**Background**

Our university team enters field contests for Mars rovers. We need a remotely driven six-wheeled rover that drills for soil and analyses it on the spot. Students build, drive and repair it in a stony desert, far from a workshop. We build one a year.

**Goals**

- Drive at 0.8 m/s or more, turn on the spot, and climb loose slopes of 20°.
- Keep all six wheels on the ground with any one of them raised 150 mm.
- Carry the body, with its science equipment stowed, at least 150 mm above flat ground.
- Take soil from at least 80 mm below the surface, on ground sloping up to 10°.
- Keep at least four samples apart, dose them with three liquid reagents and read their spectra on board.
- Give the driver a camera at least 0.8 m above the ground that can look all round.
- Run for 1 hour at a mean draw of 250 W.

**Constraints**

- Contest limit: 50 kg, ready to run.
- For the van: at most 1.25 m long, 1.05 m wide and 1.1 m high.
- The drilling tool must turn against 3 Nm, and the rover must withstand an upward soil push of 250 N on it.
- A red stop button must cut the drive without any firmware in between. With power off, the rover must stop and hold on a 20° slope.
- The science equipment comes off as one unit, with hand tools, to make room for other contest tasks.
- Our electronics and chargers work at 25.2 V nominal.
- It carries our satellite antenna, 133 mm across with a 5/8-11 UNC thread.
- Fine dust and strong sun are normal.

---

## What the ground and the drill ask

At 50 kg the rover weighs 490 N. I estimate its centre of mass 20 mm behind the middle axle and 272 mm up, to be checked on scales.

- **Climbing 20°:** a rear wheel carries about 127 N. With a rolling resistance of 0.2 it needs 127 × (0.36 + 0.20) × 0.14 m = 10 Nm.
- **Turning on the spot:** the four end wheels scrub sideways, 4 × 0.6 × 82 N × 0.365 m = 72 Nm. Over half the track that is 182 N, or 4.2 Nm a wheel; the same rolling resistance adds 2.3 Nm.
- **Drilling:** the drill stands 665 mm ahead of the rear axle, so a thrust of 490 × 345 / 665 = 254 N lifts the front and middle wheels. Facing 10° uphill, 216 N does.

## Six wheels on the ground, without springs

| Choice | Alternative | Why it loses |
|---|---|---|
| Rocker-bogie, no springs | Four sprung wheels | With 75 mm of sag at 123 N a wheel, 180 N at the drill lifts the nose about 50 mm |
| Skid turning | Steered end wheels | Four more drives, with no mass to spare |
| Drill frame lowered to the soil | Fixed drill with a long feed | From 150 mm up, the auger would cross open air before it starts |
| Hub on its own bearings | Hub on the gearmotor's shaft | Skidding would bend the gearhead's shaft |

The bogies are in front. Wheels are 365 mm apart, on a track of 790 mm. With the middle wheel raised 150 mm, the bogie tilts 24° and the rocker 8° the other way: 32° between them, against stops at 35°. A raised rear wheel turns each rocker about 8° against the chassis, of 20° allowed. A bar across the deck, with a ball-ended rod to each rocker, holds the chassis at their mean angle.

## Legs from tube and milled nodes

Legs are 40 × 35 × 2 mm tube on milled spigots. A rear wheel jolted to 3 g (272 N) bends its tube by 78 Nm at the rocker; less the screw holes, the section gives 25 MPa, or about 40 MPa at a hole's edge, where 6061-T6 yields at 240 MPa.

Each rocker turns on two 6004 bearings, on one axle that crosses the chassis, so the side plates take no bending from it. Each bogie has two 6002 bearings on a steel pin. Rubber sleeves on steel cores are the stops.

## A motor inside each wheel

A 120 W brushless motor gives 0.207 Nm × 91 × 0.72 = 13.5 Nm and 62 rpm, or 0.9 m/s on a 280 mm wheel. The peak is 22 Nm. The hub is a bell round the motor housing, on two 61810 bearings with 33 mm between centres, either side of the tyre's middle.

The airless tyre is four nylon quarters with open cells, bonded to the rim and soled with six rubber treads. The joints between treads lie in grooves.

## Getting the drill to the soil

The outer cage bolts to the chassis. The inner frame slides in it, 115 mm up for driving and 80 mm down, which reaches 25 mm below the wheels. Two Tr10x2 screw jacks lift it at 5 mm/s. They are rated for 400 N together; weight and guide friction are estimated at 190 N.

With the foot on the soil, the 115 mm feed takes the auger's flight to 100 mm deep. The axis balance:

| Axis | Needed | Available |
|---|---|---|
| Wheel | 10 Nm | 13.5 Nm |
| Spindle | 3 Nm | 0.34 × 12 × 0.81 = 3.3 Nm |
| Feed | stall below 216 N | 160 N rated, stall at 180 N |
| Lift | 190 N | 400 N |

So the feed stalls before it can lift the wheels. The carriage runs on two 10 mm rods. The feed screw is 36 mm from the spindle, so 250 N makes 9 Nm, or about 80 N on each of four linear bushings.

The auger drills in pecks of 20 mm, about 18 cm³ of loose soil each. Drawn up at full speed, it throws the soil into a hopper. A carousel holds five glass cups and a dump pipe under the spout. Three pumps dose them, and a spectrometer looks through the liquid in the rear cup.

## Making one a year

At this volume only the tread earns a mould: 36 are needed per rover.

| Pieces | Material | Process and what it asks |
|---|---|---|
| Nodes, axle mounts, bridge, differential bar | 6061-T6 | Milled; inside corners take a cutter radius |
| Hubs, rocker axle | 7075-T6 | Turned; the hub's bearing seat and shaft bore in one chucking |
| Rims, motor housings, seal covers | 6061-T6 | Turned; housing flange squared on the mill |
| Bogie pins, coupling, stop cores | 303 stainless | Turned |
| Chassis plates, deck, spiders, cheeks | 6061-T6 | Laser cut, flat |
| Box, battery tray, roof, shelf | 5052-H32 | Laser cut and folded; box and tray have 0.3 mm play a side |
| Legs, cage, inner frame, mast | 6061-T6 | Sawn tube; the cage's screw holes drilled after welding |
| Tyre quarters, guides, hopper, cases | PA12 | Sintered; powder needs a way out |
| Treads | Natural rubber | Moulded |

Bought: gearmotors, bearings, jacks, linear bushings, servos, pumps, cameras, plugs, auger and the 378 Wh battery.

## Leads that follow the suspension

Each wheel motor has its own lead, tied outside the legs, with loops at the pivots and a plug on the deck. The middle leads enter their nodes from the rear, since the bogie swings those nodes close under the rockers. Three cables loop from the deck to the inner frame's roof and take up its travel; the spectrometer's lead comes separately, by way of the cage.

The stop button breaks the supply to the main contactor and to two brake relays per wheel. The relays drop and short the motor windings.

## Building and reaching it

1. Screw the chassis together, pass the axle through and lower in the fitted electronics box.
2. Build drives, bogies and rockers on the bench, then slide the rockers onto the axle.
3. Fit rear plate, deck, differential and wheels.
4. Weld the cage and inner frame, fit them out and bolt them on as one module.
5. Add the mast, then the battery.

Fuses and internal plugs are reached through a gasketed hatch; the deck stays on. Each wheel comes off with its cap screw and six M4 screws.

## Check against the brief

| Target | Verdict |
|---|---|
| 0.8 m/s | Met: 0.9 m/s |
| Turn on the spot | Torque met: 6.5 of 13.5 Nm |
| 20° loose slope | Torque met: 10 of 13.5 Nm; grip to be tested |
| One wheel raised 150 mm | Met: 32° of 35° at the bogie |
| Body 150 mm clear | Met: 170 mm, module raised |
| Soil from 80 mm, on 10° | Reach met, 100 mm; drilling to be tested |
| Four samples, three reagents, spectra | Met for five cups and three pumps; readings, and how much soil the hopper carries over between samples, to be tested |
| Camera at 0.8 m, all round | Met: 0.93 m, ±180° |
| 1 h at 250 W | Met: 378 / 250 = 1.5 h |
| 50 kg | **Missed:** estimated 49.2 kg plus about 1 kg of cables, without wheel brakes and lead guards |
| 1.25 × 1.05 × 1.1 m | Met: 1.10 × 0.91 × 0.97 m, over the mast's lead loop and hub caps |
| 3 Nm at the tool | Met: 3.3 Nm |
| 250 N soil push | To be tested; the gearhead is rated for 400 N, but the feed motor's thrust bearing has yet to be specified for this load |
| Stop without firmware | Met: the button itself breaks the coil circuits of contactor and brake relays |
| Hold on 20° without power | **Missed:** it stops, then creeps |
| Module off as one unit | Met: four M6 and two M5 screws, two plugs |
| 25.2 V; antenna | Met: 25.2 V pack; 5/8-11 stud |
| Dust and sun | To be tested; sealed wheel bearings, filtered fan; the electronics box's temperature in full sun must be worked out first |

**Trade-offs.** Shorted motors save six friction brakes, but the creep, estimated at 1 cm/s on 25°, means chocks on a slope, and could carry the rover onto someone working below it. Before release each wheel motor needs a brake that closes without power, and room for it, as only 2 mm are free behind the motor. Where it fits, and how the stop line feeds it, has still to be worked out; the model has neither the brakes nor the room for them. The battery holds 378 Wh, as 504 Wh would be twice the energy asked and weigh 0.65 kg more. The rover is still about 0.2 kg too heavy, and that, with what the brakes and the middle leads' guards weigh, must come off before release. A 252 Wh battery would leave nothing for ageing, so other parts have to give this weight; which ones is still to be worked out. Beside the wheels, the middle motors' leads hang to about 100 mm above the ground, where stones can reach them; before release each needs a guard there, which isn't drawn yet. The tyre's bonded joints need a driving test.

design.py (build123d, millimetres) builds the pieces and their assembly, and ends with product, the parts list, where each made piece names the folder of its shop programs. Its other words: bodies: what moves as one, the first standing still; joins: how the copies of a body hold; joints: a tree, each at 0 in the pose drawn; stops: copies that meet at the end of a range; loops: pins that close a linkage; couples: gears, screws, belts and cables; rolls: how it runs on the floor; cables: drawn only; order: each copy with the way it comes from, and how far; show: about six seconds of the product at work; along: threaded on before the wire is fixed; digs: goes into the ground; yearly: how many are made in a year; spec: the ratings, loads, sizes and flows of such a product; drives: what moves each axis; tools: tool points with their payload. Part 1 of 5:

FILE: design.py
"""062, a six-wheeled Mars analogue rover, with its drilling and laboratory module.

x points to the rover's left, y to its rear and z up; the origin is on the floor under the middle axle.
"""

import math
from functools import cache

from build123d import *


# Stock gauges and holes
THIN, SHEET, MEDIUM, PLATE, THICK = 1.21, 1.52, 1.9, 3.04, 4.76
PITCH = {3: 0.5, 4: 0.7, 5: 0.8, 6: 1, 8: 1.25}
TAP_DRILL = {3: 2.5, 4: 3.3, 5: 4.2, 6: 5, 8: 6.8}
CLEAR = {2.9: 3.3, 3: 3.4, 4: 4.5, 4.2: 4.6, 5: 5.5, 6: 6.6, 8: 9}
PILOT = {2.9: 2.3, 4.2: 3.3}
CLINCH_HOLE = {3: 4.2, 4: 5.4, 5: 6.4}
LEAD_IN, PLATE_BEND, PRINT_WALL, PRINT_PLAY = 0.5, 4, 2.5, 0.3
SEAT_GRIP, GLUE_PLAY = 0.02, 0.1  # N7 round the rings that turn or swing
BEARINGS = {6002: (15, 20.4, 32, 9), 6004: (20, 27, 42, 12), 61810: (50, 57, 65, 7)}  # bore, inner ring, outside, width

# Running gear
WHEEL_R, TRACK, WHEEL_PITCH = 140, 790, 365
LEG_X, LEG_W, LEG_H, LEG_WALL = 305, 35, 40, 2
ROCKER_Y, ROCKER_Z, ROCKER_SWING = 30, 355, 20
BOGIE_Y, BOGIE_Z, BOGIE_SWING = -WHEEL_PITCH / 2, 185, 35
ROCKER_SLOPE = math.degrees(math.atan2(ROCKER_Z - WHEEL_R, WHEEL_PITCH - ROCKER_Y))
BOGIE_SLOPE = math.degrees(math.atan2(BOGIE_Z - WHEEL_R, -BOGIE_Y))
ROCKER_LEG, BOGIE_LEG = math.hypot(ROCKER_Z - WHEEL_R, WHEEL_PITCH - ROCKER_Y), math.hypot(BOGIE_Z - WHEEL_R, BOGIE_Y)

# Wheel
TYRE_W, RIBS, RIB_H, RIB_W, RIB_WAVE = 96, 48, 3, 5, 3
TYRE_PARTS, TREADS, TREAD_SKIN, CROWN_WALL = 4, 6, 1.5, 2
CROWN_R = WHEEL_R - RIB_H - TREAD_SKIN
CELL_ROWS, CELL_WALL, CELL_PEAK = (94, 104.5, 115, CROWN_R), 1.2, 1.8  # radii between the three rows of cells
RIM_D, RIM_BORE, RIM_LIP_D, RIM_LIP = 186, 182, 191, 2.5
LEDGE_D, LEDGE_T, RIM_SCREW_R = 158, 6, 84  # ledge behind the spokes
SPOKES, SPOKE_ROOT, SPOKE_TIP, SPIDER_X = 6, 17, 12, 435
CAP_D, CAP_H, CAP_SEAT = 30, 15, 8

# Wheel drive, measured along the axle from the outer face of the leg
GEARHEAD_D, MOTOR_D, MOTOR_PILOT, MOTOR_SCREW_R = 42, 40, 28, 17.5
WHEEL_MOTOR, DRILL_MOTOR = (70, 56), (55, 91)  # lengths of gearhead and motor
SHAFT_D, SHAFT_L, KEY_W, KEY_TOP = 12, 25, 4, 7.5  # DIN 6885 key 4 x 4
NOTCH = 12  # square way for the motor's lead, open to the node's inner face
NOTCH_TURNS = {"Wheel node": 90, "Mirrored wheel node": -90, "Middle wheel node": 180}  # from the spigot
BARREL_D, BARREL_BORE, FLANGE_D, FLANGE_T, FLANGE_SCREW = 48, 43, 68, 8, 19.5
HOUSING_PILOT, HOUSING_PILOT_L, LAND_D, LAND_AT, SEAT_AT = 46, 5, 55, 44, 52
MOTOR_AT, MOTOR_WALL, WHEEL_BEARING_GAP = 93, 4, 26  # the two bearings lie either side of the tyre's middle
SEAT_END = SEAT_AT + 2 * BEARINGS[61810][3] + WHEEL_BEARING_GAP
HUB_D, HUB_ROOM, HUB_AT, HUB_KNEE, HUB_FLOOR, HUB_CONE = 70, 62, SEAT_AT + 2, 104, 101.5, 20
COVER_D, COVER_T, COVER_FLANGE_T, COVER_SCREW_R, SEAL_D, SEAL_W, SEAL_AT = 80, 9, 8, 36.5, 63, 5, 2.5
HUB_FACE, HUB_FACE_D, HUB_PILOT, HUB_PILOT_L, HUB_SCREW_R = SPIDER_X - LEG_X - LEG_W / 2, 50, 24, 4.5, 19.5
CLIP_GROOVE, CLIP_T, CLIP_GROOVE_D = 1.3, 1.2, 33.7  # DIN 472 for a 32 mm bore
HUB_GROOVE, HUB_CLIP_T, HUB_GROOVE_D = 2.15, 2, 47  # DIN 471 for a 50 mm shaft

# Suspension nodes and tubes
SPIGOT_W, SPIGOT_H, SPIGOT_L = LEG_W - 2 * LEG_WALL - 0.3, LEG_H - 2 * LEG_WALL - 0.3, 30  # 0.3 of play in the tube
LEG_SCREW_AT, LEG_SCREW_OFF = 15, 10
FRONT_TIES, REAR_TIES, WHEEL_TIE, TIE_W, TIE_T, MOTOR_CABLE = (100, 138), (175, 215), 85, 4.8, 1.2, 6
NODE_SIDE, NODE_R, NODE_REACH, CUTTER_R = 52, 7, 34, 7
BOGIE_NODE_W, BOGIE_REACH, BOGIE_BOSS, BOGIE_LIP, BOGIE_GAP = 33, 66, 27, 3.5, 8
ROCKER_REACH, ROCKER_TOP, ROCKER_TOP_W, ROCKER_SCREW_R, ROCKER_PLATE_REACH, ROCKER_PLATE_BORE = 58, 32, 50, 27, 90, 36
BOGIE_TUBE_L, REAR_TUBE_L, FRONT_TUBE_L = BOGIE_LEG - BOGIE_REACH - NODE_REACH, ROCKER_LEG - ROCKER_REACH - NODE_REACH, 145
CHEEK_BOLTS, CHEEK_BOSS, PLUG_L = (12, 44), 22, 56
STOPS, STOP_L, STOP_ALONG = {"Bogie": (18, 10, 10.4), "Rocker": (24, 15.5, 16)}, 32, 42  # sleeve, its bore, and the core that stretches it
STOP_OFF = (LEG_H + STOPS["Bogie"][0]) / 2
ROCKER_STOP = (LEG_H + STOPS["Rocker"][0]) / 2 / math.cos(math.radians(ROCKER_SLOPE + ROCKER_SWING))
WASHER_D, WASHER_T, WASHER_NECK, WASHER_NECK_T = 35, 3, 26, 3.5
AXLE_D, MOUNT_T, MOUNT_SCREWS = 25, 23.5, ((-20, 14), (20, 14), (-13, -27), (13, -27))

# Differential
BAR_Y, BAR_T, BAR_WIDE, BAR_TIP, BALL_Z = 135, 20, 46, 20, 432
BALL_D, BALL_W, EYE_D, EYE_W, EYE_L, M8_WASHER = 16, 12, 24, 9, 36, 1.6  # ISO 12240-4 rod end, M8
BALL_X = LEG_X - LEG_W / 2 - THICK - M8_WASHER - BALL_W / 2
BAR_Z = BALL_Z - BALL_W / 2 - M8_WASHER - BAR_T
BAR_BOSS, BAR_H, BAR_LIP, BAR_GAP = 44, 41, 3, 16  # the rods pull at a height between the two bearings
BAR_CLIP = BAR_LIP + 2 * BEARINGS[6002][3] + BAR_GAP
BRIDGE_W, BRIDGE_EAR, BRIDGE_SCREW_Y = 26, (20, 47), (-39, 5)
BAR_POST_D, BAR_POST_NECK, BAR_POST_PILOT = 26, 20, 12

# Chassis
TUBE, TUBE_WALL = 20, 1.5
INNER_X, FRONT_Y, REAR_Y, BOTTOM_Z, TOP_Z = 255, -45, 492, 248, 393
POST_X, MID_POST_Y, SIDE_X = INNER_X - TUBE / 2, 75, INNER_X + PLATE
SIDE_SCREW_Z, END_SCREW_Z = (262, 352), (282, 367)
TRUSS_Y, TRUSS_HALF, WAIST_HALF, RAIL, BRACE = 290, 180, 68, 12, 6
WAIST_Z, PANEL_SCREWS, BOX_SCREW = (290, 323), [(y, 381) for y in (200, 348, 372)], (290, 306)
FRONT_BAYS, FRONT_TIERS = ((-228, -125), (-80, 80), (125, 228)), ((258, 290), (313, 381))
DECK_Z, DECK_FRONT, BACK_Y, DECK_SCREW_X = TOP_Z + MEDIUM, BAR_Y - 7, REAR_Y + MEDIUM, (-225, -80, 80, 225)
CLEAT_L, CLEAT_SCREW, STIFFENER, STIFFENER_Z = 40, 12, (50, 25, 3), 289
CORNER_WASHER = (4.3, 14, 8)
FOLD_PLAY = 0.3  # each side of a folded piece that goes in between two fixed faces

# Electronics box, battery and deck
BOX_Y, BOX_L, GASKET_T, GASKET_W, GASKET_SQUEEZE, SEAM_W, STANDOFF_H = 310, 320, 6, 8, 2.2, 7, 8
BOX_H, BOX_FLOOR = TOP_Z - BOTTOM_Z - GASKET_T + GASKET_SQUEEZE, BOTTOM_Z + THIN
BOARD_T, BOARD_EDGE = 1.6, 4.5
HATCH, HATCH_Y, HATCH_LIP, HATCH_SCREW_OUT, HATCH_STANDOFF_H = (230, 245), 317.5, 18, 12, 6
DRIVER, SPINDLE_BOARD, SUPPLY, LAB_BOARD = (120, 66), (90, 66), (100, 90), (116, 74)
DRIVER_PLUGS = {"power": (-37, 0), "bus in": (-37, -17), "bus out": (-37, 17), "motor": (34, 0), "hall": (24, 27)}
SUPPLY_PLUGS = {"power": (-42, 0), "computer": (42, 16), "mast": (42, 0), "fan": (42, -16), "resistor": (32, -35)}
LAB_PLUGS = {"power": (42, 22), "bus in": (27, 24), "serial": (14, 24), "lift": (0, 24), "spindle": (-17, 22), "bus out": (-31, 24), "feed": (-51, 5),
             "servo": (52, 10), "pumps": (52, -5), "feed home": (0, -33), "lift home": (20, -33), "ground": (38, -33)}
DRIVER_SPOTS = [(side * 190, y) for side in (1, -1) for y in (210, 300, 390)]
SUPPLY_SPOT, FAN_X, FAN_Z, FAN, FAN_T, FAN_SCREW = (76, 205), -90, 325, 60, 25, 25
UNITS = {  # length, width, height and place of the bought units on the box's floor
    "Main fuse": (28, 64, 24, -110, 205), "Contactor": (64, 44, 58, -35, 200), "Fuse block": (138, 85, 36, 0, 295),
    "Computer": (110, 100, 56, 60, 405), "Inertial sensor": (44, 40, 20, -70, 385), "Braking resistor": (48, 98, 24, 100, 303)}
OUTLET_X, GRILLE_D, GRILLE_BAR, GRILLE_PITCH, FILTER_T = 60, 54, 2, 9, 6
UNIT_SCREW_IN, INLET_X, INLET_Z, SHEET_EXIT_D, BATTERY_LEAD, LEAD_OFF = 8, -195, 312, 18, 6, 4
BATTERY, BATTERY_Y, TRAY_H, HOLD_DOWN_X = (225, 64, 88), 78, 30, 118.5
BATTERY_POST_H, BATTERY_PAD = 90, (205, 20, 3)  # the posts squeeze the pad by a third
BATTERY_PLUG, BATTERY_PLUG_Y = (10, 21, 22), 60  # XT90
PLUGS = {21: (30, 24, 62), 13: (19, 15, 46), 10: (15, 11, 36)}  # panel hole: ring, barrel, height
CONNECTORS = {  # panel hole, and places on the deck; each kind has an insert of its own, so that it mates with no other
    "Wheel": (21, [(side * x, y) for side in (1, -1) for x, y in ((228, 232), (200, 258), (232, 330))]),
    "Mast": (21, [(165, 400)]), "Power": (21, [(-165, 215)]), "Data": (21, [(-160, 262)]),
    "Pan": (13, [(230, 392)]), "Radio": (13, [(230, 422)]), "Network": (13, [(235, 452)]), "Coaxial": (10, [(175, 238)])}
BUTTON_HOLE, BUTTON_SPOT = 22, (-170, 370)
GNSS_SPOT, GNSS_D, GNSS_Z, GNSS_POST_D, GNSS_STUD = (215, 292), 133, 504, 26, 15.875  # 5/8-11 UNC stud
RADIO, RADIO_X, RADIO_Z, RADIO_SCREW_Z = (80, 30, 160), 140, 318, (335, 375)

# Outer cage
CAGE_X, CAGE_FRONT, CAGE_REAR, CAGE_LOW, CAGE_HIGH = 100, -370, FRONT_Y + TUBE / 2, 180, 458  # centre lines of the tubes
FACE_GUIDE_Z, SIDE_GUIDE_Z, GUIDE_H, GUIDE_SCREW, GUIDE_PLAY = (275, 368), (222, 419), 50, 16, 0.3
REAR_GUIDE_Z = SIDE_GUIDE_Z  # 190 from a front pad to the far rear one: the frame slides at a friction of up to 0.7
WING, WING_REACH = 3.5, (11, 43)  # of the rear guides, round the frame's outer corners
CAGE_SCREW_Z, VENT_D, ACCESS_D = 301.5, 3, 12
GUIDE_SLEEVE, WIDE_SLEEVE, SLEEVE_WALL, SLEEVE_PLAY = 6, 8, 0.75, 0.1  # crush sleeves in the tubes
FLOAT_LIFT = 0.5  # by which the jack nuts' sleeves are longer than the tube is high
RIVET_HOLE, RIVET_HEAD, RIVET_L, RIVET_THREAD = 6, 7, 9, 3.5  # flush M4 rivet nuts in the tubes

# Inner frame and its lift
FRAME_X, FRAME_FRONT, FRAME_REAR, FRAME_FOOT, FRAME_MID, FRAME_TOP = 78, -335, -70, 55, 328, 610
FRAME_Y, FRAME_OUT = (FRAME_FRONT + FRAME_REAR) / 2, FRAME_X + TUBE / 2
LIFT_DOWN, LIFT_UP, BUMPER_D, BUMPER_H = FRAME_FOOT + 25, 115, 16, 10  # its foot finds the soil in a hollow 25 deep
BUMPER_Z = (FACE_GUIDE_Z[0] - GUIDE_H / 2 - LIFT_UP - BUMPER_D / 2, FACE_GUIDE_Z[1] + GUIDE_H / 2 + LIFT_DOWN + BUMPER_D / 2)
JACK_Y, JACK_Z, JACK_SIDE, JACK_SCREW, JACK_D, JACK_L, LEAD = -70, 660, 36, 12, 10, 315, 2
JACK_NUT_H, JACK_NUT_SCREW, HEX_SHAFT, HEX_SHAFT_L, COLLAR_W = 40, 14, 6, 264, 8
LIFT_MOTOR_X, LIFT_MOTOR_SCREW_Y = -24, (-104, -90)
FLOOR_Z, ROOF_Z, SHELF_Z = FRAME_FOOT + TUBE + PLATE, FRAME_TOP + PLATE, 250
CROSS_SCREW_X, FOOT_SCREW_X, SHELF_SCREW_Z = 56, 16, (276, 302)
CORNER_PLATE, CORNER_PLATE_X = 45, 84
GUSSET_FRONT, GUSSET_KNEE, GUSSET_LOW, ROOF_REAR = -250, -180, 22, -50

# Drill
DRILL_Y, ROD_X, ROD_D, FEED_Y, FEED_D, FEED_L = -300, 50, 10, -264, 8, 350
CARRIAGE_Z, FEED_DOWN, FEED_UP, ROD_COLLAR = 395, 115, 15, (24, 9)
BUSHING_D, BUSHING_L, HOLDER_D, HOLDER_H, HOLDER_FLANGE, HOLDER_SCREW = 19, 29, 25, 40, 7, 18  # LM10 linear bushings, two on each rod
SHROUD, SHROUD_SCREWS = (60, 48, 60), ((-24, -19), (24, 19))
STEPPER, STEPPER_SCREW, STEPPER_PILOT, FEED_NUT_SCREW = 42, 15.5, 22, 8  # NEMA 17
STEPPER_L, ENCODER_D, ENCODER_L = 34, 36, 16
COUPLING_D, COUPLING_L, COUPLING_PIN = 22, 40, 9
COUPLING_Z = CARRIAGE_Z - 3 - COUPLING_L
AUGER_D, AUGER_CORE, AUGER_TIP, AUGER_POINT, AUGER_TURNS, AUGER_LEAD = 30, 12, 60, 10, 9, 18  # the flight cuts to 100 below the ground
GUIDE_TUBE_D, GUIDE_BORE, TUBE_JOINT, TUBE_SCREW_X, TUBE_FLANGE, COLLAR_H = 40, 32, 159, 28, 6, 18
LINER_D, LINER_TOP, TUBE_RIB = 34, 200, (3, 14, 64)
HOPPER_D, HOPPER_NECK, HOPPER_TOP = 72, 205, 238
SPOUT_D, SPOUT_Z, SPOUT_SLOPE, SPOUT_END = 22, 219, 55, 168  # its axis leaves the bore at SPOUT_Z

# Proximity sensors
HOME_SENSOR, GROUND_SENSOR, SENSOR_L, SENSOR_GAP, SENSOR_NUT_H = 8, 12, 60, 1.5, 4
LIFT_HOME, GROUND_SPOT, GROUND_GAP = (21, CAGE_HIGH - LIFT_UP), (45, -279), 0.5

# Laboratory
CAROUSEL_Y, CAROUSEL_D, CAROUSEL_Z, CAROUSEL_T = -192, 146, 139, 6
STATIONS, CUP_R, CUP_D, CUP_H, WELL_Z, WELL_WALL, WELL_FLOOR = 6, 54, 32, 40, 121, 2, 1.5  # five cups and a dump
SPECTRO, SPECTRO_SENSOR, SENSOR_SCREW = (132, 150, 40), (40, 24, 20), 15
TOWER, SIGHT_Z, WINDOW, LAMP_Y, LAMP_POST, LAMP = (48, 30, 94), 155, (14, 1), -166, 12, (5, 8)
CHUTE_D, HORN_COLLAR = 32, (11, 13, 14, 16)  # radii of the case's collar and of the carousel's skirt over it
SPECTRO_SCREWS = [(x, y) for x in (-59, 59) for y in (-68, 68)]
SERVO, SERVO_BACK, SERVO_SCREW, HORN_D, HORN_H, HORN_SCREW = (28.5, 46.5, 34), 11, (11, 31), 20, 4, 6.5
STRIP, STRIP_Y, STRIP_SCREW = (18, 136, 8), -200, 62
RAIL_SCREW_Y = (STRIP_Y - STRIP_SCREW, STRIP_Y + STRIP_SCREW)
SHELF_EXIT = (FRAME_X, -130)
SHELF_FRONT, SHELF_BACK_H, DOSING_X, PUMP_Y, BOTTLE_Y, PUMP_SCREW = -198, 62, (-42, 0, 42), -166, -113, 22
RACK, RACK_Y, BOTTLE_D, PUMP_D, NOZZLE_TURNS = (132, 106, 64), -143, 36, 28, (-170, -150, -130)
DUCT, DUCT_Y, DUCT_Z, DUCT_SLOTS = (20, 40), -220, (240, 606), 18
CASE, CASE_X, CASE_Z, CASE_SCREW, CASE_BOSS_H, LID_T = (114, 84, 38), -13, 592, 28, 6, 2
LAB_BOARD_Y, LAB_BOARD_H, ROOF_EXITS, PLATE_EXIT_D = -286, 55, [(58, DUCT_Y + y) for y in (-8, 8)], 12
GLAND_D, GLAND_AT, GLAND_OUT, GLAND_DROP = 12, (4, 20), 17, 20
UMBILICAL = {"power": (9, 37), "bus in": (4, 27), "serial": (4, 20)}  # diameter, and x of its lane on the roof
SADDLE_Y, SADDLE_W, SADDLE_H, SADDLE_SCREW_X, SADDLE_NIP = -100, 12, 12, (12, 47), 0.6

# Mast
MAST_X, MAST_Y, MAST_FOOT, MAST_TOP = -POST_X, BACK_Y + TUBE / 2, 255, 838
ANTENNA_OFF, ANTENNA_TURN, ANTENNA_D, ANTENNA_NECK, ANTENNA_TOP = 57, 45, 20, 16, 890
LOW_BAR_Z, CLIP_Z, HIGH_BAR_Z, FORK_Z, FITTING_H, FITTING_W = 641, (664, 755), 743, 778, 10, 28
FORK_TIPS, FORK_W, FORK_T, SMALL_CAMERA = ((-84, -84), (0, -88)), 14, 6, (24, 18, 16)
HEAD_FLOOR, HEAD_PLUG_L, HOOD, HOOD_Y, DEPTH_CAMERA, DEPTH_SCREW = 4, 30, (96, 28, 36), -66, (90, 25, 25), 22.5
PAN_Z = MAST_TOP + HEAD_FLOOR + SERVO[2] + HORN_H
POD, POD_NECK, POD_LENS_Z, POD_CAMERA, POD_CAMERA_SCREW = (44, 48, 78), 8, 42, (36, 36, 26), 12
POD_LUG, POD_LUG_Z, POD_FRONT_SCREW = (5, 12, 22), 56, 7
USB_SLOT, USB_X, CLIP_MOUTH = (15, 9), 36, 5  # passes a USB-C plug's body of 12.35 x 6.5

X, Y, Z = Vector(1, 0, 0), Vector(0, 1, 0), Vector(0, 0, 1)
ON = (Align.CENTER, Align.CENTER, Align.MIN)
UNDER = (Align.CENTER, Align.CENTER, Align.MAX)


# Sketches and features that many pieces share

def turned(point, angle):
    """A point of a sketch, turned about the origin; a corner radius is kept."""
    c, s = math.cos(math.radians(angle)), math.sin(math.radians(angle))
    return (point[0] * c - point[1] * s, point[0] * s + point[1] * c, *point[2:])


def mirrored(corners):
    """The corners of a right half, and back through their mirror images."""
    return [*corners, *((-x, *rest) for x, *rest in reversed(corners) if abs(x) > 1e-6)]


def corners_of(size, inset=0):
    return [(sx * (size[0] / 2 - inset), sy * (size[1] / 2 - inset)) for sx, sy in ((1, 1), (-1, 1), (-1, -1), (1, -1))]


def ring_of(radius, count, start=0):
    return [turned((radius, 0), start + 360 * k / count) for k in range(count)]


def outline(corners, plane=Plane.XY, radius=0):
    """A sketch through corners (x, y) or (x, y, radius)."""
    if sum(a[0] * b[1] - a[1] * b[0] for a, b in zip(corners, [*corners[1:], corners[0]])) < 0:
        corners = corners[::-1]
    with BuildSketch(plane) as sketch:
        Polygon(*(c[:2] for c in corners), align=None)
        for x, y, *own in corners:
            if size := own[0] if own else radius:
                fillet(sketch.vertices().sort_by_distance((x, y, 0))[0], size)
    return sketch.sketch


def section(*corners):
    """The half section of a round piece, as (radius, height) corners."""
    return outline(corners, Plane.XZ)


def bush_corners(bore, outside, length, edge=0.3):
    a, b = bore / 2, outside / 2
    return [(a + edge, 0), (b - edge, 0), (b, edge), (b, length - edge), (b - edge, length), (a + edge, length), (a, length - edge), (a, edge)]


def bush_section(*sizes):
    return section(*bush_corners(*sizes))


def channel(width, height, gauge, radius, plane):
    """The section of a sheet that is bent to a U."""
    out, inside = width / 2, width / 2 - gauge
    return outline([(-out, height), (-out, 0, radius + gauge), (out, 0, radius + gauge), (out, height),
                    (inside, height), (inside, gauge, radius), (-inside, gauge, radius), (-inside, height)], plane)


def facing(point, way):
    """A place on a face whose outward normal is way."""
    return Plane(point, z_dir=way).location


def drill(spots, d, depth=None):
    with Locations(*spots):
        Hole(d / 2, depth)


def tap(spots, d, depth):
    """Blind threads; the core hole runs three pitches deeper."""
    drill(spots, d, depth)
    drill(spots, TAP_DRILL[d], depth + 3 * PITCH[d])


def at_height(points, z):
    return [(x, y, z) for x, y in points]


# Wheel

def cell_corners(row):
    """One cell of the sidewall: pointed toward its neighbouring rows, flat toward rim and tread."""
    low, high = CELL_ROWS[row] + CELL_WALL / 2, CELL_ROWS[row + 1] - CELL_WALL / 2
    half = lambda r: r * math.tan(math.pi / RIBS) - CELL_WALL / 2
    inner = [(low, -half(low)), (low, half(low))] if row == 0 else [(low + CELL_PEAK, -half(low)), (low - CELL_PEAK, 0), (low + CELL_PEAK, half(low))]
    outer = [(high, half(high)), (high, -half(high))] if row == 2 else [(high - CELL_PEAK, half(high)), (high + CELL_PEAK, 0), (high - CELL_PEAK, -half(high))]
    return (inner + outer)[::-1]


def crown(radius, bore):
    """The tread is a band of a sphere."""
    shoulder = math.sqrt(radius ** 2 - (TYRE_W / 2) ** 2)
    with BuildSketch(Plane.XZ) as sketch:
        with BuildLine():
            ThreePointArc((shoulder, -TYRE_W / 2), (radius, 0), (shoulder, TYRE_W / 2))
            Polyline((shoulder, TYRE_W / 2), (bore / 2, TYRE_W / 2), (bore / 2, -TYRE_W / 2), (shoulder, -TYRE_W / 2))
        make_face()
    return sketch.sketch


def groove_plan():
    """The gap between two ribs: one wave across the tread."""
    gap, edge = 2 * math.pi * WHEEL_R / RIBS - RIB_W, TYRE_W / 2 + 1
    with BuildSketch(Plane.YZ.offset(CELL_ROWS[-2])) as plan:
        with BuildLine():
            for side in (1, -1):
                for u in (gap / 2, -gap / 2):
                    ThreePointArc((u, 0), (u + side * RIB_WAVE, side * edge / 2), (u, side * edge))
                Line((gap / 2, side * edge), (-gap / 2, side * edge))
        make_face()
    return plan.sketch


def cells(*rows):
    """The cells of one part of a tyre, whose ends are closed walls."""
    half = 180 / TYRE_PARTS
    with BuildSketch() as plan:
        for row in rows:
            with PolarLocations(0, RIBS, start_angle=180 / RIBS * (1 - row % 2)):
                Polygon(*cell_corners(row), align=None)
        with Locations((CELL_WALL / math.sin(math.radians(half)), 0)):
            Polygon((0, 0), turned((3 * WHEEL_R, 0), -half), turned((3 * WHEEL_R, 0), half), align=None, mode=Mode.INTERSECT)
    return plan.sketch


def make_tyre():
    """A quarter of an airless tyre: three rows of cells, the outer one reaching into the crown. The shop prints no elastomer
    and no ring of this size, so it is sintered in quarters from nylon and soled with rubber"""
    arc = 360 / TYRE_PARTS
    with BuildPart() as outer_row:
        extrude(cells(2), TYRE_W / 2, both=True)
        Sphere(CROWN_R - CROWN_WALL, rotation=(0, 0, 180), mode=Mode.INTERSECT)
    with BuildPart() as tyre:
        revolve(crown(CROWN_R, RIM_D + 2 * GLUE_PLAY).rotate(Axis.Z, -arc / 2), Axis.Z, arc)
        extrude(cells(0, 1), TYRE_W / 2, both=True, mode=Mode.SUBTRACT)
        add(outer_row.part, mode=Mode.SUBTRACT)
    return tyre.part


def make_tread():
    """A sixth of the tread, with its wavy ribs; the joints lie in the grooves."""
    arc = 360 / TREADS
    with BuildPart() as groove:
        extrude(groove_plan(), WHEEL_R - CELL_ROWS[-2] + 1, dir=X)
        Sphere(WHEEL_R - RIB_H, rotation=(0, 0, 180), mode=Mode.SUBTRACT)
    with BuildPart() as tread:
        revolve(crown(WHEEL_R, RIM_D).rotate(Axis.Z, -arc / 2), Axis.Z, arc)
        Sphere(CROWN_R, rotation=(0, 0, 180), mode=Mode.SUBTRACT)
        with PolarLocations(0, RIBS // TREADS + 1, -arc / 2, arc, endpoint=True):
            add(groove.part, mode=Mode.SUBTRACT)
    return tread.part


RIM_FACE = SPIDER_X - (TRACK - TYRE_W) / 2
RIM_SCREWS, HUB_SCREWS = ring_of(RIM_SCREW_R, SPOKES), ring_of(HUB_SCREW_R, SPOKES)
RIM_SECTION = [(RIM_BORE / 2, 0), (RIM_D / 2 - 1, 0), (RIM_D / 2, 2), (RIM_D / 2, TYRE_W), (RIM_LIP_D / 2, TYRE_W), (RIM_LIP_D / 2, TYRE_W + RIM_LIP - LEAD_IN),
               (RIM_LIP_D / 2 - LEAD_IN, TYRE_W + RIM_LIP), (RIM_BORE / 2 + LEAD_IN, TYRE_W + RIM_LIP), (RIM_BORE / 2, TYRE_W + RIM_LIP - LEAD_IN),
               (RIM_BORE / 2, RIM_FACE), (LEDGE_D / 2, RIM_FACE), (LEDGE_D / 2, RIM_FACE - LEDGE_T), (RIM_BORE / 2, RIM_FACE - LEDGE_T)]


def make_rim():
    with BuildPart() as rim:
        revolve(section(*RIM_SECTION), Axis.Z)
        drill(at_height(RIM_SCREWS, RIM_FACE), 4, LEDGE_T)
    return rim.part


def make_spider():
    tip, root = math.sqrt((RIM_BORE / 2 - 0.3) ** 2 - (SPOKE_TIP / 2) ** 2), SPOKE_ROOT / 2 / math.tan(math.pi / SPOKES)
    spoke = [(root, -SPOKE_ROOT / 2, 8), (tip, -SPOKE_TIP / 2, 2), (tip, SPOKE_TIP / 2, 2)]
    with BuildPart() as spider:
        extrude(outline([turned(corner, 360 * k / SPOKES) for k in range(SPOKES) for corner in spoke]), THICK)
        drill([(0, 0)], HUB_PILOT + 0.3)
        drill(RIM_SCREWS + HUB_SCREWS, CLEAR[4])
    return spider.part


CAP_STEM = HUB_FACE + THICK + 0.3 - MOTOR_AT - SHAFT_L


def make_hub_cap():
    """Its stem stands on the gearmotor's shaft, so that the end screw loads no bearing."""
    with BuildPart() as cap:
        revolve(section((CLEAR[4] / 2, 0), (5.2, 0), (5.7, LEAD_IN), (5.7, CAP_STEM + 5), (CAP_D / 2 - 2, CAP_STEM + 5), (CAP_D / 2 - 2, CAP_STEM), (CAP_D / 2, CAP_STEM),
                        (CAP_D / 2, CAP_STEM + CAP_H, 4), (4, CAP_STEM + CAP_H), (4, CAP_SEAT), (CLEAR[4] / 2, CAP_SEAT)), Axis.Z)
    return cap.part



MOTOR_SCREWS, COVER_SCREWS = ring_of(MOTOR_SCREW_R, 4, 45), ring_of(COVER_SCREW_R, 3)
HUB_SEAT, HUB_END, KEYWAY_TOP = BEARINGS[61810][2] - SEAT_GRIP, HUB_FACE + HUB_PILOT_L, KEY_TOP + 0.3
HUB_SECTION = [(HUB_SEAT / 2 + LEAD_IN, HUB_AT), (COVER_D / 2, HUB_AT), (COVER_D / 2, HUB_AT + COVER_FLANGE_T), (HUB_D / 2, HUB_AT + COVER_FLANGE_T), (HUB_D / 2, HUB_KNEE),
               (HUB_FACE_D / 2, HUB_FACE), (HUB_PILOT / 2, HUB_FACE), (HUB_PILOT / 2, HUB_END - LEAD_IN), (HUB_PILOT / 2 - LEAD_IN, HUB_END), (SHAFT_D / 2, HUB_END),
               (SHAFT_D / 2, HUB_FLOOR + 1.5), (HUB_CONE / 2, HUB_FLOOR), (HUB_ROOM / 2, HUB_FLOOR), (HUB_ROOM / 2, SEAT_END), (HUB_SEAT / 2, SEAT_END), (HUB_SEAT / 2, HUB_AT + 1)]


def make_hub():
    """A bell that runs on the outside of the motor's housing, so that the whole length within is the gearmotor's."""
    with BuildPart() as hub:
        revolve(section(*HUB_SECTION), Axis.Z)
        with Locations((0, 0, HUB_FLOOR)):
            Box(KEYWAY_TOP, KEY_W, HUB_END - HUB_FLOOR, align=(Align.MIN, Align.CENTER, Align.MIN), mode=Mode.SUBTRACT)
        drill(at_height(HUB_SCREWS, HUB_FACE), 4, HUB_FACE - HUB_FLOOR)
        drill([facing((x, y, HUB_AT), -Z) for x, y in COVER_SCREWS], 3, COVER_FLANGE_T)
    return hub.part


FLANGE_SCREWS = corners_of((2 * FLANGE_SCREW, 2 * FLANGE_SCREW))
HOUSING_SEAT, NOSE_END = BEARINGS[61810][0] - 0.01, MOTOR_AT + MOTOR_WALL  # h6 under the rings that stand still
HOUSING_SECTION = [(BARREL_BORE / 2, -HOUSING_PILOT_L), (HOUSING_PILOT / 2 - LEAD_IN, -HOUSING_PILOT_L), (HOUSING_PILOT / 2 - 0.02, LEAD_IN - HOUSING_PILOT_L),
                   (HOUSING_PILOT / 2 - 0.02, 0), (FLANGE_D / 2, 0), (FLANGE_D / 2, FLANGE_T), (BARREL_D / 2, FLANGE_T), (BARREL_D / 2, LAND_AT), (LAND_D / 2, LAND_AT),
                   (LAND_D / 2, SEAT_AT - LEAD_IN), (LAND_D / 2 - LEAD_IN, SEAT_AT), (HOUSING_SEAT / 2, SEAT_AT), (HOUSING_SEAT / 2, NOSE_END - LEAD_IN),
                   (HOUSING_SEAT / 2 - LEAD_IN, NOSE_END), (MOTOR_PILOT / 2, NOSE_END), (MOTOR_PILOT / 2, MOTOR_AT), (BARREL_BORE / 2, MOTOR_AT)]


def make_motor_housing():
    with BuildPart() as housing:
        revolve(section(*HOUSING_SECTION), Axis.Z)
        with BuildSketch():
            Circle(FLANGE_D)
            RectangleRounded(NODE_SIDE, NODE_SIDE, NODE_R, mode=Mode.SUBTRACT)
        extrude(amount=FLANGE_T, mode=Mode.SUBTRACT)
        with BuildSketch(Plane.XY.offset(SEAT_END)):
            Circle(LAND_D / 2)
            Circle(HUB_GROOVE_D / 2, mode=Mode.SUBTRACT)
        extrude(amount=HUB_GROOVE, mode=Mode.SUBTRACT)
        drill(at_height(FLANGE_SCREWS, FLANGE_T), 4, FLANGE_T)
        drill(at_height(MOTOR_SCREWS, NOSE_END), CLEAR[4], MOTOR_WALL)
    return housing.part


COVER_RECESS = BEARINGS[61810][2] + 0.06
COVER_SECTION = [(COVER_RECESS / 2 + LEAD_IN, 0), (COVER_D / 2, 0), (COVER_D / 2, COVER_T - LEAD_IN), (COVER_D / 2 - LEAD_IN, COVER_T), (LAND_D / 2 + 0.5, COVER_T),
                 (LAND_D / 2 + 0.5, SEAL_AT + SEAL_W), (SEAL_D / 2, SEAL_AT + SEAL_W), (SEAL_D / 2, HUB_AT - SEAT_AT), (COVER_RECESS / 2, HUB_AT - SEAT_AT), (COVER_RECESS / 2, LEAD_IN)]


def make_seal_cover():
    """Clamps both outer rings in the hub; it is centred by the inboard one, which stands proud."""
    with BuildPart() as cover:
        revolve(section(*COVER_SECTION), Axis.Z)
        drill(COVER_SCREWS, CLEAR[3])
    return cover.part


def make_end_plate():
    """Covers the gearmotor's back, and shuts its lead's grommet in."""
    with BuildPart() as plate:
        extrude(outline(corners_of((NODE_SIDE, NODE_SIDE)), radius=NODE_R), SHEET)
        drill(FLANGE_SCREWS, CLEAR[4])
    return plate.part


# Suspension: milled nodes whose spigots plug into rectangular tubes

def spigot_corners(reach, blend=8):
    """A spigot along +x in side view, from its lower root round the tip to its upper root."""
    upper = [(reach + SPIGOT_L, SPIGOT_H / 2 - 1), (reach + SPIGOT_L - 1.5, SPIGOT_H / 2), (reach - 2.5, SPIGOT_H / 2, CUTTER_R)]
    if blend:
        upper.append((reach - blend, LEG_H / 2))
    return [(x, -y, *r) for x, y, *r in reversed(upper)] + upper


def spigot_step(reach, width, angle):
    """What is milled off both sides of a spigot: a shoulder for the tube, and a lead-in."""
    tip = reach + SPIGOT_L
    upper = [(reach, width), (reach, SPIGOT_W / 2), (tip - 1, SPIGOT_W / 2), (tip + 1, SPIGOT_W / 2 - 2)]
    return outline([*upper, *((x, -y) for x, y in reversed(upper)), (tip + 2, -width), (tip + 2, width)], Plane.XZ.rotated((0, 0, angle)))


def spigot_screws(reach, angle=0):
    return [turned((reach + LEG_SCREW_AT, side * LEG_SCREW_OFF), angle) for side in (1, -1)]


def wheel_node_corners():
    half = NODE_SIDE / 2
    return [(-half, half, NODE_R), (-half, -half, NODE_R), (half - 3, -half, 3), *spigot_corners(NODE_REACH, 0), (half - 3, half, 3)]


def make_notched_node(name):
    with BuildPart() as node:
        extrude(outline(wheel_node_corners()), LEG_W / 2, both=True)
        extrude(spigot_step(NODE_REACH, LEG_W, 0), LEG_H, both=True, mode=Mode.SUBTRACT)
        with Locations((0, 0, LEG_W / 2)):
            CounterSinkHole(HOUSING_PILOT / 2, HOUSING_PILOT / 2 + LEAD_IN, counter_sink_angle=90)
        drill(FLANGE_SCREWS, CLEAR[4])
        drill(spigot_screws(NODE_REACH), 5)
        with Locations(Pos(0, 0, -LEG_W / 2) * Rot(0, 0, NOTCH_TURNS[name])):
            Box(NODE_SIDE, NOTCH, NOTCH, align=(Align.MIN, Align.CENTER, Align.MIN), mode=Mode.SUBTRACT)
    return node.part


def make_wheel_node():
    return make_notched_node("Wheel node")


def make_mirrored_wheel_node():
    with BuildPart() as node:
        add(make_wheel_node())
        mirror(about=Plane.XZ, mode=Mode.REPLACE)
    return node.part


def make_middle_wheel_node():
    """Its lead leaves at the rear, as the bogie swings this node up close under the rocker and beside the chassis."""
    return make_notched_node("Middle wheel node")


def vee_corners(reach, slope, top, bottom):
    """A node with two legs that slope down to the left and the right."""
    return mirrored([*bottom, *(turned(corner, -slope) for corner in spigot_corners(reach)), *top])


def bogie_node_corners():
    under = turned((BOGIE_BOSS + 5, -LEG_H / 2, 2 * CUTTER_R), -BOGIE_SLOPE)
    return vee_corners(BOGIE_REACH, BOGIE_SLOPE, [turned((BOGIE_BOSS - 2, LEG_H / 2, 2 * CUTTER_R), -BOGIE_SLOPE), (0, BOGIE_BOSS + 1, BOGIE_BOSS - 4)], [under])


BOGIE_BORE, ROCKER_BORE = BEARINGS[6002][2] - SEAT_GRIP, BEARINGS[6004][2] - SEAT_GRIP
BOGIE_SEAT = BOGIE_LIP + 2 * BEARINGS[6002][3] + BOGIE_GAP - BOGIE_NODE_W / 2


def make_bogie_node():
    with BuildPart() as node:
        extrude(outline(bogie_node_corners()), BOGIE_NODE_W / 2, both=True)
        for angle in (-BOGIE_SLOPE, 180 + BOGIE_SLOPE):
            extrude(spigot_step(BOGIE_REACH, LEG_W, angle), LEG_H * 0.6, both=True, mode=Mode.SUBTRACT)
            drill(spigot_screws(BOGIE_REACH, angle), 5)
        drill([(0, 0)], BEARINGS[6002][2] - 4)
        with Locations((0, 0, BOGIE_NODE_W / 2)):
            CounterSinkHole(BOGIE_BORE / 2, BOGIE_BORE / 2 + LEAD_IN, BOGIE_NODE_W - BOGIE_LIP, 90)
        with Locations((0, 0, BOGIE_SEAT)):
            Cylinder(CLIP_GROOVE_D / 2, CLIP_GROOVE, align=ON, mode=Mode.SUBTRACT)
    return node.part


ROCKER_CROTCH = (0, -LEG_H / 2 / math.cos(math.radians(ROCKER_SLOPE)), 16)
ROCKER_LEGS = (-ROCKER_SLOPE, 180 + ROCKER_SLOPE)
ROCKER_SCREWS = ring_of(ROCKER_SCREW_R, 6)
ROCKER_BOLTS = [spot for angle in ROCKER_LEGS for spot in spigot_screws(ROCKER_REACH, angle)]


def rocker_node_corners():
    return vee_corners(ROCKER_REACH, ROCKER_SLOPE, [(ROCKER_TOP_W / 2, ROCKER_TOP, 10)], [ROCKER_CROTCH])


def make_rocker_node():
    with BuildPart() as node:
        extrude(outline(rocker_node_corners()), LEG_W / 2, both=True)
        for angle in ROCKER_LEGS:
            extrude(spigot_step(ROCKER_REACH, LEG_W, angle), LEG_H * 0.6, both=True, mode=Mode.SUBTRACT)
        with Locations((0, 0, LEG_W / 2)):
            CounterSinkHole(ROCKER_BORE / 2, ROCKER_BORE / 2 + LEAD_IN, counter_sink_angle=90)
        drill(ROCKER_BOLTS, CLEAR[5])
        tap(at_height(ROCKER_SCREWS, LEG_W / 2), 4, 10)
    return node.part


def rocker_plate_corners(top):
    legs = [(ROCKER_PLATE_REACH, -LEG_H / 2, 4), (ROCKER_PLATE_REACH, LEG_H / 2, 4), (ROCKER_REACH, LEG_H / 2, 10)]
    return mirrored([ROCKER_CROTCH, *(turned(corner, -ROCKER_SLOPE) for corner in legs), *top])


def make_rocker_plate():
    """Ties both tubes to the node, and keeps the outer bearing in."""
    with BuildPart() as plate:
        extrude(outline(rocker_plate_corners([(ROCKER_TOP_W / 2, ROCKER_TOP, 10)])), PLATE)
        drill([(0, 0)], ROCKER_PLATE_BORE)
        drill(ROCKER_BOLTS, CLEAR[5])
        drill(ROCKER_SCREWS, CLEAR[4])
    return plate.part


def make_crank_plate():
    """The inner plate of a rocker, with the ear for the differential's rod."""
    crank = BALL_Z - ROCKER_Z
    with BuildPart() as plate:
        extrude(outline(rocker_plate_corners([(ROCKER_TOP_W / 2, ROCKER_TOP, 20), (10, crank + 12, 9)])), THICK)
        drill([(0, 0)], ROCKER_PLATE_BORE)
        drill(ROCKER_BOLTS, CLEAR[5])
        drill([(0, crank)], 8.2)
    return plate.part


LEG_TUBES = {"Bogie tube": BOGIE_TUBE_L, "Rear tube": REAR_TUBE_L, "Front tube": FRONT_TUBE_L}


def leg_tube_holes(name):
    """Holes in a leg tube as (place, face, diameter, depth); the front tube's far end carries the cheeks."""
    length, cheeks = LEG_TUBES[name], name == "Front tube"
    ends = (LEG_SCREW_AT,) if cheeks else (LEG_SCREW_AT, length - LEG_SCREW_AT)
    holes = [(Vector(x, side * LEG_SCREW_OFF, -LEG_W / 2), -Z, CLEAR[5], LEG_W) for x in ends for side in (1, -1)]
    return holes + [(Vector(length - x, 0, -LEG_W / 2), -Z, CLEAR[6], LEG_W) for x in CHEEK_BOLTS if cheeks]


def make_leg_tube(name):
    with BuildPart() as tube:
        with BuildSketch(Plane.YZ):
            Rectangle(LEG_H, LEG_W)
            Rectangle(LEG_H - 2 * LEG_WALL, LEG_W - 2 * LEG_WALL, mode=Mode.SUBTRACT)
        extrude(amount=LEG_TUBES[name])
        for place, face, d, depth in leg_tube_holes(name):
            drill([facing(place, face)], d, depth)
    return tube.part


def make_bogie_tube():
    return make_leg_tube("Bogie tube")


def make_rear_tube():
    return make_leg_tube("Rear tube")


def make_front_tube():
    return make_leg_tube("Front tube")


PLUG_CORNERS = [(0, -SPIGOT_H / 2), (PLUG_L - 1.5, -SPIGOT_H / 2), (PLUG_L, 1 - SPIGOT_H / 2), (PLUG_L, SPIGOT_H / 2 - 1), (PLUG_L - 1.5, SPIGOT_H / 2), (0, SPIGOT_H / 2)]


def make_cheek_plug():
    """Keeps the cheek bolts from crushing the tube"""
    with BuildPart() as plug:
        extrude(outline(PLUG_CORNERS), SPIGOT_W / 2, both=True)
        drill([(x, 0) for x in CHEEK_BOLTS], CLEAR[6])
    return plug.part


def on_front_leg(along, up):
    """A point of the rocker's front leg, seen from the left with the bogie pivot as origin."""
    x, y = turned((-along, up), ROCKER_SLOPE)
    return (x + ROCKER_Y - BOGIE_Y, y + ROCKER_Z - BOGIE_Z)


TUBE_END = ROCKER_REACH + FRONT_TUBE_L
CHEEK_HOLES = [on_front_leg(TUBE_END - x, 0) for x in CHEEK_BOLTS]
BOGIE_STOPS = mirrored([turned((STOP_ALONG, STOP_OFF), BOGIE_SWING - BOGIE_SLOPE)])


def make_cheek():
    (stop_x, stop_y), top = BOGIE_STOPS[0], TUBE_END - PLUG_L
    corners = [(CHEEK_BOSS * 0.6, -CHEEK_BOSS, 16), (*on_front_leg(TUBE_END, -LEG_H / 2), 8), (*on_front_leg(top, -LEG_H / 2), 4), (*on_front_leg(top, LEG_H / 2), 4),
               (*on_front_leg(TUBE_END + 20, LEG_H / 2), 20), (-stop_x - 13, stop_y + 9, 8), (-CHEEK_BOSS * 0.9, -CHEEK_BOSS, 16)]
    with BuildPart() as cheek:
        extrude(outline(corners), THICK)
        drill([(0, 0)], BEARINGS[6002][0])
        drill(CHEEK_HOLES + BOGIE_STOPS, CLEAR[6])
    return cheek.part


def make_bush(bore, outside, length):
    with BuildPart() as bush:
        revolve(bush_section(bore, outside, length), Axis.Z)
    return bush.part


BOGIE_SHIM = (LEG_W - BOGIE_GAP) / 2 - BEARINGS[6002][3]
ROCKER_GAP = LEG_W - 2 * BEARINGS[6004][3]
BUSHES = {  # bore, outside, length
    "Bogie inner spacer": (15.1, 20, BOGIE_GAP), "Bogie outer spacer": (28, 31.9, BOGIE_GAP), "Bogie shim": (15.1, 20, BOGIE_SHIM),
    "Rocker inner spacer": (20.1, 26, ROCKER_GAP), "Rocker outer spacer": (37, 41.9, ROCKER_GAP),
    "Bogie stop core": (6.4, STOPS["Bogie"][2], LEG_W), "Rocker stop core": (8.4, STOPS["Rocker"][2], LEG_W), "Bar washer": (8.4, BAR_POST_NECK, 3),
    "Bar inner spacer": (15.1, 20, BAR_GAP), "Bar outer spacer": (28, 31.9, BAR_GAP), "Hub spacer": (61.5, 64.9, WHEEL_BEARING_GAP),
    "Hub inner spacer": (50.1, 53, WHEEL_BEARING_GAP)}


def make_bogie_inner_spacer():
    return make_bush(*BUSHES["Bogie inner spacer"])


def make_bogie_outer_spacer():
    return make_bush(*BUSHES["Bogie outer spacer"])


def make_bogie_shim():
    return make_bush(*BUSHES["Bogie shim"])


def make_rocker_inner_spacer():
    return make_bush(*BUSHES["Rocker inner spacer"])


def make_rocker_outer_spacer():
    return make_bush(*BUSHES["Rocker outer spacer"])


def make_bogie_stop_core():
    return make_bush(*BUSHES["Bogie stop core"])


def make_rocker_stop_core():
    return make_bush(*BUSHES["Rocker stop core"])


def make_bar_washer():
    return make_bush(*BUSHES["Bar washer"])


def make_bar_inner_spacer():
    return make_bush(*BUSHES["Bar inner spacer"])


def make_bar_outer_spacer():
    return make_bush(*BUSHES["Bar outer spacer"])


def make_hub_spacer():
    return make_bush(*BUSHES["Hub spacer"])


def make_hub_inner_spacer():
    return make_bush(*BUSHES["Hub inner spacer"])


def make_stop_sleeve(outside, bore, _):
    """A length of rubber hose"""
    with BuildPart() as sleeve:
        Cylinder(outside / 2, STOP_L, align=ON)
        drill([(0, 0)], bore)
    return sleeve.part


def make_bogie_stop_sleeve():
    return make_stop_sleeve(*STOPS["Bogie"])


def make_rocker_stop_sleeve():
    return make_stop_sleeve(*STOPS["Rocker"])


BOGIE_PIN_L, BOGIE_PIN_D = LEG_W + 2 * THICK - 0.6, 14.98  # short of the cheeks' faces, so that the end screws clamp the stack


def make_bogie_pin():
    with BuildPart() as pin:
        revolve(bush_section(8, BOGIE_PIN_D, BOGIE_PIN_L, LEAD_IN), Axis.Z)
    return pin.part


WASHER_H, WASHER_SINK = WASHER_T + WASHER_NECK_T, 18
WASHER_SECTION = [(CLEAR[8] / 2, 0), (WASHER_NECK / 2, 0), (WASHER_NECK / 2, WASHER_NECK_T), (WASHER_D / 2, WASHER_NECK_T), (WASHER_D / 2, WASHER_H - 1), (WASHER_D / 2 - 1, WASHER_H),
                  (WASHER_SINK / 2, WASHER_H), (CLEAR[8] / 2, WASHER_H - (WASHER_SINK - CLEAR[8]) / 2)]


def make_end_washer():
    with BuildPart() as washer:
        revolve(section(*WASHER_SECTION), Axis.Z)
    return washer.part


AXLE_END, AXLE_JOURNAL, AXLE_THREAD = LEG_X + LEG_W / 2 - 0.5, 19.98, 20
AXLE_HALF = [(0, AXLE_END), (AXLE_JOURNAL / 2 - LEAD_IN, AXLE_END), (AXLE_JOURNAL / 2, AXLE_END - 1), (AXLE_JOURNAL / 2, SIDE_X), (AXLE_D / 2 - LEAD_IN, SIDE_X), (AXLE_D / 2, SIDE_X - LEAD_IN)]
AXLE_SECTION = AXLE_HALF + [(r, -z) for r, z in reversed(AXLE_HALF)]


def make_rocker_axle():
    """Crosses the chassis, so that the side plates take no bending from the rockers"""
    with BuildPart() as axle:
        revolve(section(*AXLE_SECTION), Axis.Z)
        tap([facing((0, 0, side * AXLE_END), Z * side) for side in (1, -1)], 8, AXLE_THREAD)
    return axle.part


MOUNT_H = LEG_X - LEG_W / 2 - SIDE_X
MOUNT_CORNERS = mirrored([(14, -ROCKER_STOP - 14, 8), (30, -12, 20), (30, 24, 10)])


def make_axle_mount():
    """Spaces the rocker from the side plate, and carries its stop"""
    with BuildPart() as mount:
        extrude(outline(MOUNT_CORNERS), MOUNT_T)
        Cylinder(WASHER_NECK / 2, MOUNT_H, align=ON)
        with Locations(facing((0, 0, 0), -Z)):
            CounterSinkHole(BEARINGS[6004][0] / 2, BEARINGS[6004][0] / 2 + LEAD_IN, counter_sink_angle=90)
        drill([(0, -ROCKER_STOP)], 8)
        tap([facing((x, y, 0), -Z) for x, y in MOUNT_SCREWS], 5, 12)
    return mount.part


# Differential

BAR_CORNERS = [(0, BAR_WIDE / 2, 200), (-BALL_X - BAR_TIP / 2, BAR_TIP / 2, 8), (-BALL_X - BAR_TIP / 2, -BAR_TIP / 2, 8),
               (0, -BAR_WIDE / 2, 200), (BALL_X + BAR_TIP / 2, -BAR_TIP / 2, 8), (BALL_X + BAR_TIP / 2, BAR_TIP / 2, 8)]
BAR_POCKETS, BAR_POCKET_W, BAR_WEB = ((35, 130), (136, 230)), 14, 4  # from below


def make_differential_bar():
    """Its bearings lie between a lip and a circlip, so that it can't leave its post."""
    with BuildPart() as bar:
        extrude(outline(BAR_CORNERS), BAR_T)
        Cylinder(BAR_BOSS / 2, BAR_H, align=ON)
        with BuildSketch():
            for start, end in BAR_POCKETS:
                with Locations(*mirrored([((start + end) / 2, 0)])):
                    SlotOverall(end - start, BAR_POCKET_W)
        extrude(amount=BAR_T - BAR_WEB, mode=Mode.SUBTRACT)
        drill([(0, 0)], BEARINGS[6002][2] - 4)
        with Locations((0, 0, BAR_H)):
            CounterSinkHole(BOGIE_BORE / 2, BOGIE_BORE / 2 + LEAD_IN, BAR_H - BAR_LIP, 90)
        with Locations((0, 0, BAR_CLIP)):
            Cylinder(CLIP_GROOVE_D / 2, CLIP_GROOVE, align=ON, mode=Mode.SUBTRACT)
        drill(mirrored([(BALL_X, 0)]), 8)
    return bar.part


BAR_POST_FOOT, BAR_POST_H, BAR_JOURNAL_L = BAR_Z - TOP_Z - 1.5, BAR_Z - TOP_Z + BAR_LIP, BAR_CLIP - BAR_LIP - 0.3

BAR_POST_SECTION = [(4.2, -3), (BAR_POST_PILOT / 2 - 0.4, -3), (BAR_POST_PILOT / 2 - 0.03, -2.5), (BAR_POST_PILOT / 2 - 0.03, 0), (BAR_POST_D / 2, 0), (BAR_POST_D / 2, BAR_POST_FOOT),
                    (BAR_POST_NECK / 2, BAR_POST_FOOT), (BAR_POST_NECK / 2, BAR_POST_H), (BOGIE_PIN_D / 2, BAR_POST_H), (BOGIE_PIN_D / 2, BAR_POST_H + BAR_JOURNAL_L - 1),
                    (BOGIE_PIN_D / 2 - LEAD_IN, BAR_POST_H + BAR_JOURNAL_L), (4.2, BAR_POST_H + BAR_JOURNAL_L)]


def make_bar_post():
    with BuildPart() as post:
        revolve(section(*BAR_POST_SECTION), Axis.Z)
    return post.part


BRIDGE_CORNERS = mirrored([(INNER_X - BRIDGE_EAR[0], -BRIDGE_W / 2, 12), (INNER_X - BRIDGE_EAR[0], -BRIDGE_EAR[1], 2), (INNER_X, -BRIDGE_EAR[1], 1), (INNER_X, BRIDGE_W / 2, 1)])


def make_bridge():
    """Carries the differential's post and the front of the deck."""
    with BuildPart() as bridge:
        extrude(outline(BRIDGE_CORNERS), TUBE, dir=-Z)
        with Locations((0, 0, 0)):
            CounterBoreHole(4, BAR_POST_PILOT / 2, 4)
        tap([(x, 0, 0) for x in DECK_SCREW_X], 4, 10)
        tap([facing((side * INNER_X, y, -TUBE / 2), X * side) for side in (1, -1) for y in BRIDGE_SCREW_Y], 5, 12)
    return bridge.part


# Chassis; its plates are drawn in the rover's own y and z, or x and z

POST_Y = (FRONT_Y + TUBE / 2, MID_POST_Y, REAR_Y - TUBE / 2)
TALL_POST_H, REAR_POST_H = CAGE_HIGH - TUBE / 2 - BOTTOM_Z, TOP_Z - BOTTOM_Z
SIDE_SCREWS = [(y, z) for y in POST_Y for z in SIDE_SCREW_Z] + [(BAR_Y + y, TOP_Z - TUBE / 2) for y in BRIDGE_SCREW_Y]
END_SCREWS = [(x, z) for x in (POST_X, -POST_X) for z in END_SCREW_Z]
CAGE_SCREWS, STIFFENER_SCREWS, FRONT_SCREW_Z = mirrored([(CAGE_X, CAGE_SCREW_Z)]), mirrored([(POST_X, CAGE_SCREW_Z)]), (*END_SCREW_Z, CAGE_SCREW_Z)


def make_post(height, levels, end_thread, top_thread):
    with BuildPart() as post:
        Box(TUBE, TUBE, height, align=ON)
        drill([facing((0, 0, z - BOTTOM_Z), X) for z in SIDE_SCREW_Z], 5)
        drill([facing((0, 0, z - BOTTOM_Z), Y) for z in levels], end_thread)
        tap([(0, 0, height)], top_thread, 2.5 * top_thread)
    return post.part


def make_tall_post():
    return make_post(TALL_POST_H, FRONT_SCREW_Z, 5, 6)


def make_rear_post():
    return make_post(REAR_POST_H, END_SCREW_Z, 6, 4)


def about_truss(corners):
    return [(TRUSS_Y + y, z) for y, z in corners]


def make_side_plate():
    low, high = WAIST_Z
    end = [(TRUSS_HALF, BOTTOM_Z + RAIL + 4), (TRUSS_HALF, TOP_Z - 2 * RAIL), (WAIST_HALF, high - 2), (WAIST_HALF, low + 8)]
    windows = [about_truss(end), about_truss([(-y, z) for y, z in end]),
               about_truss(mirrored([(TRUSS_HALF - 24, BOTTOM_Z + RAIL), (WAIST_HALF - 10, low)])),
               about_truss(mirrored([(WAIST_HALF - 10, high + 10), (TRUSS_HALF - 36, TOP_Z - 2 * RAIL)])),
               [(FRONT_Y + TUBE + 6, BOTTOM_Z + RAIL), (MID_POST_Y - TUBE, BOTTOM_Z + RAIL), (FRONT_Y + TUBE + 6, low + 20)]]
    with BuildPart() as plate:
        extrude(outline([(FRONT_Y, BOTTOM_Z), (REAR_Y, BOTTOM_Z), (REAR_Y, TOP_Z), (FRONT_Y, TOP_Z)], radius=2), PLATE)
        for window in windows:
            extrude(outline(window, radius=2), PLATE, mode=Mode.SUBTRACT)
        drill([(ROCKER_Y, ROCKER_Z)], AXLE_D + 0.3)
        drill(SIDE_SCREWS + [(ROCKER_Y + y, ROCKER_Z + z) for y, z in MOUNT_SCREWS], CLEAR[5])
        drill([*PANEL_SCREWS, BOX_SCREW], CLEAR[4])
    return plate.part


def make_side_panel():
    with BuildPart() as panel:
        extrude(outline(about_truss(mirrored([(WAIST_HALF, WAIST_Z[1]), (TRUSS_HALF, TOP_Z - 2 * RAIL + 2), (TRUSS_HALF, TOP_Z - 1)])), radius=2), THIN)
        drill(PANEL_SCREWS, CLEAR[4])
        drill([(y, z) for y, z in SIDE_SCREWS if abs(y - TRUSS_Y) < TRUSS_HALF], 11)
    return panel.part


END_PLATE_CORNERS = mirrored([(INNER_X, BOTTOM_Z), (INNER_X, TOP_Z)])
CLEAT_SCREWS = mirrored([(CLEAT_SCREW, TOP_Z - TUBE / 2)])


def make_front_plate():
    with BuildPart() as plate:
        extrude(outline(END_PLATE_CORNERS, radius=2), PLATE)
        for left, right in FRONT_BAYS:
            for low, high in FRONT_TIERS:
                with BuildSketch(Plane(((left + right) / 2, (low + high) / 2, 0))) as bay:
                    Rectangle(right - left, high - low)
                    for side in (1, -1):
                        Rectangle(2 * INNER_X, BRACE, rotation=side * math.degrees(math.atan2(high - low, right - left)), mode=Mode.SUBTRACT)
                    fillet(bay.vertices(), 1.5)
                extrude(amount=PLATE, mode=Mode.SUBTRACT)
        drill(END_SCREWS + CAGE_SCREWS + STIFFENER_SCREWS, CLEAR[5])
    return plate.part


STIFFENER_X = INNER_X - 1


def make_stiffener():
    """An angle behind the front plate, which leads a push on the cage to the posts"""
    wide, high, wall = STIFFENER
    with BuildPart() as angle:
        extrude(outline([(0, 0), (wide, 0), (wide, wall), (wall, wall), (wall, high), (0, high)], Plane.YZ), STIFFENER_X, both=True)
        for spots, d in ((CAGE_SCREWS, CLINCH_HOLE[5]), (STIFFENER_SCREWS, CLEAR[5])):
            drill([facing((x, 0, z - STIFFENER_Z), -Y) for x, z in spots], d, wall)
    return angle.part


def make_rear_plate():
    with BuildPart() as plate:
        extrude(outline(END_PLATE_CORNERS, radius=2), MEDIUM)
        drill(END_SCREWS, CLEAR[6])
        drill([(RADIO_X, z) for z in RADIO_SCREW_Z] + CLEAT_SCREWS, CLEAR[4])
    return plate.part


def make_cleat():
    """Draws the middle of the deck's rear edge down on the gasket"""
    with BuildPart() as cleat:
        Box(CLEAT_L, TUBE, TUBE)
        drill([(0, 0), *(facing((x, 0, 0), Y) for x, _ in CLEAT_SCREWS)], 4)
    return cleat.part


# Electronics box, battery and deck

def board_holes(size, centre=(0, 0)):
    return [(centre[0] + x, centre[1] + y) for x, y in corners_of(size, BOARD_EDGE)]


def unit_screws(name):
    length, width = UNITS[name][:2]
    return [(side * (length / 2 - UNIT_SCREW_IN), side * (width / 2 - UNIT_SCREW_IN)) for side in (1, -1)]


STANDOFFS = [hole for spot in DRIVER_SPOTS for hole in board_holes(DRIVER, spot)] + board_holes(SUPPLY, SUPPLY_SPOT)
FAN_SCREWS = [(FAN_X + x, FAN_Z + z) for x, z in corners_of((2 * FAN_SCREW, 2 * FAN_SCREW))]
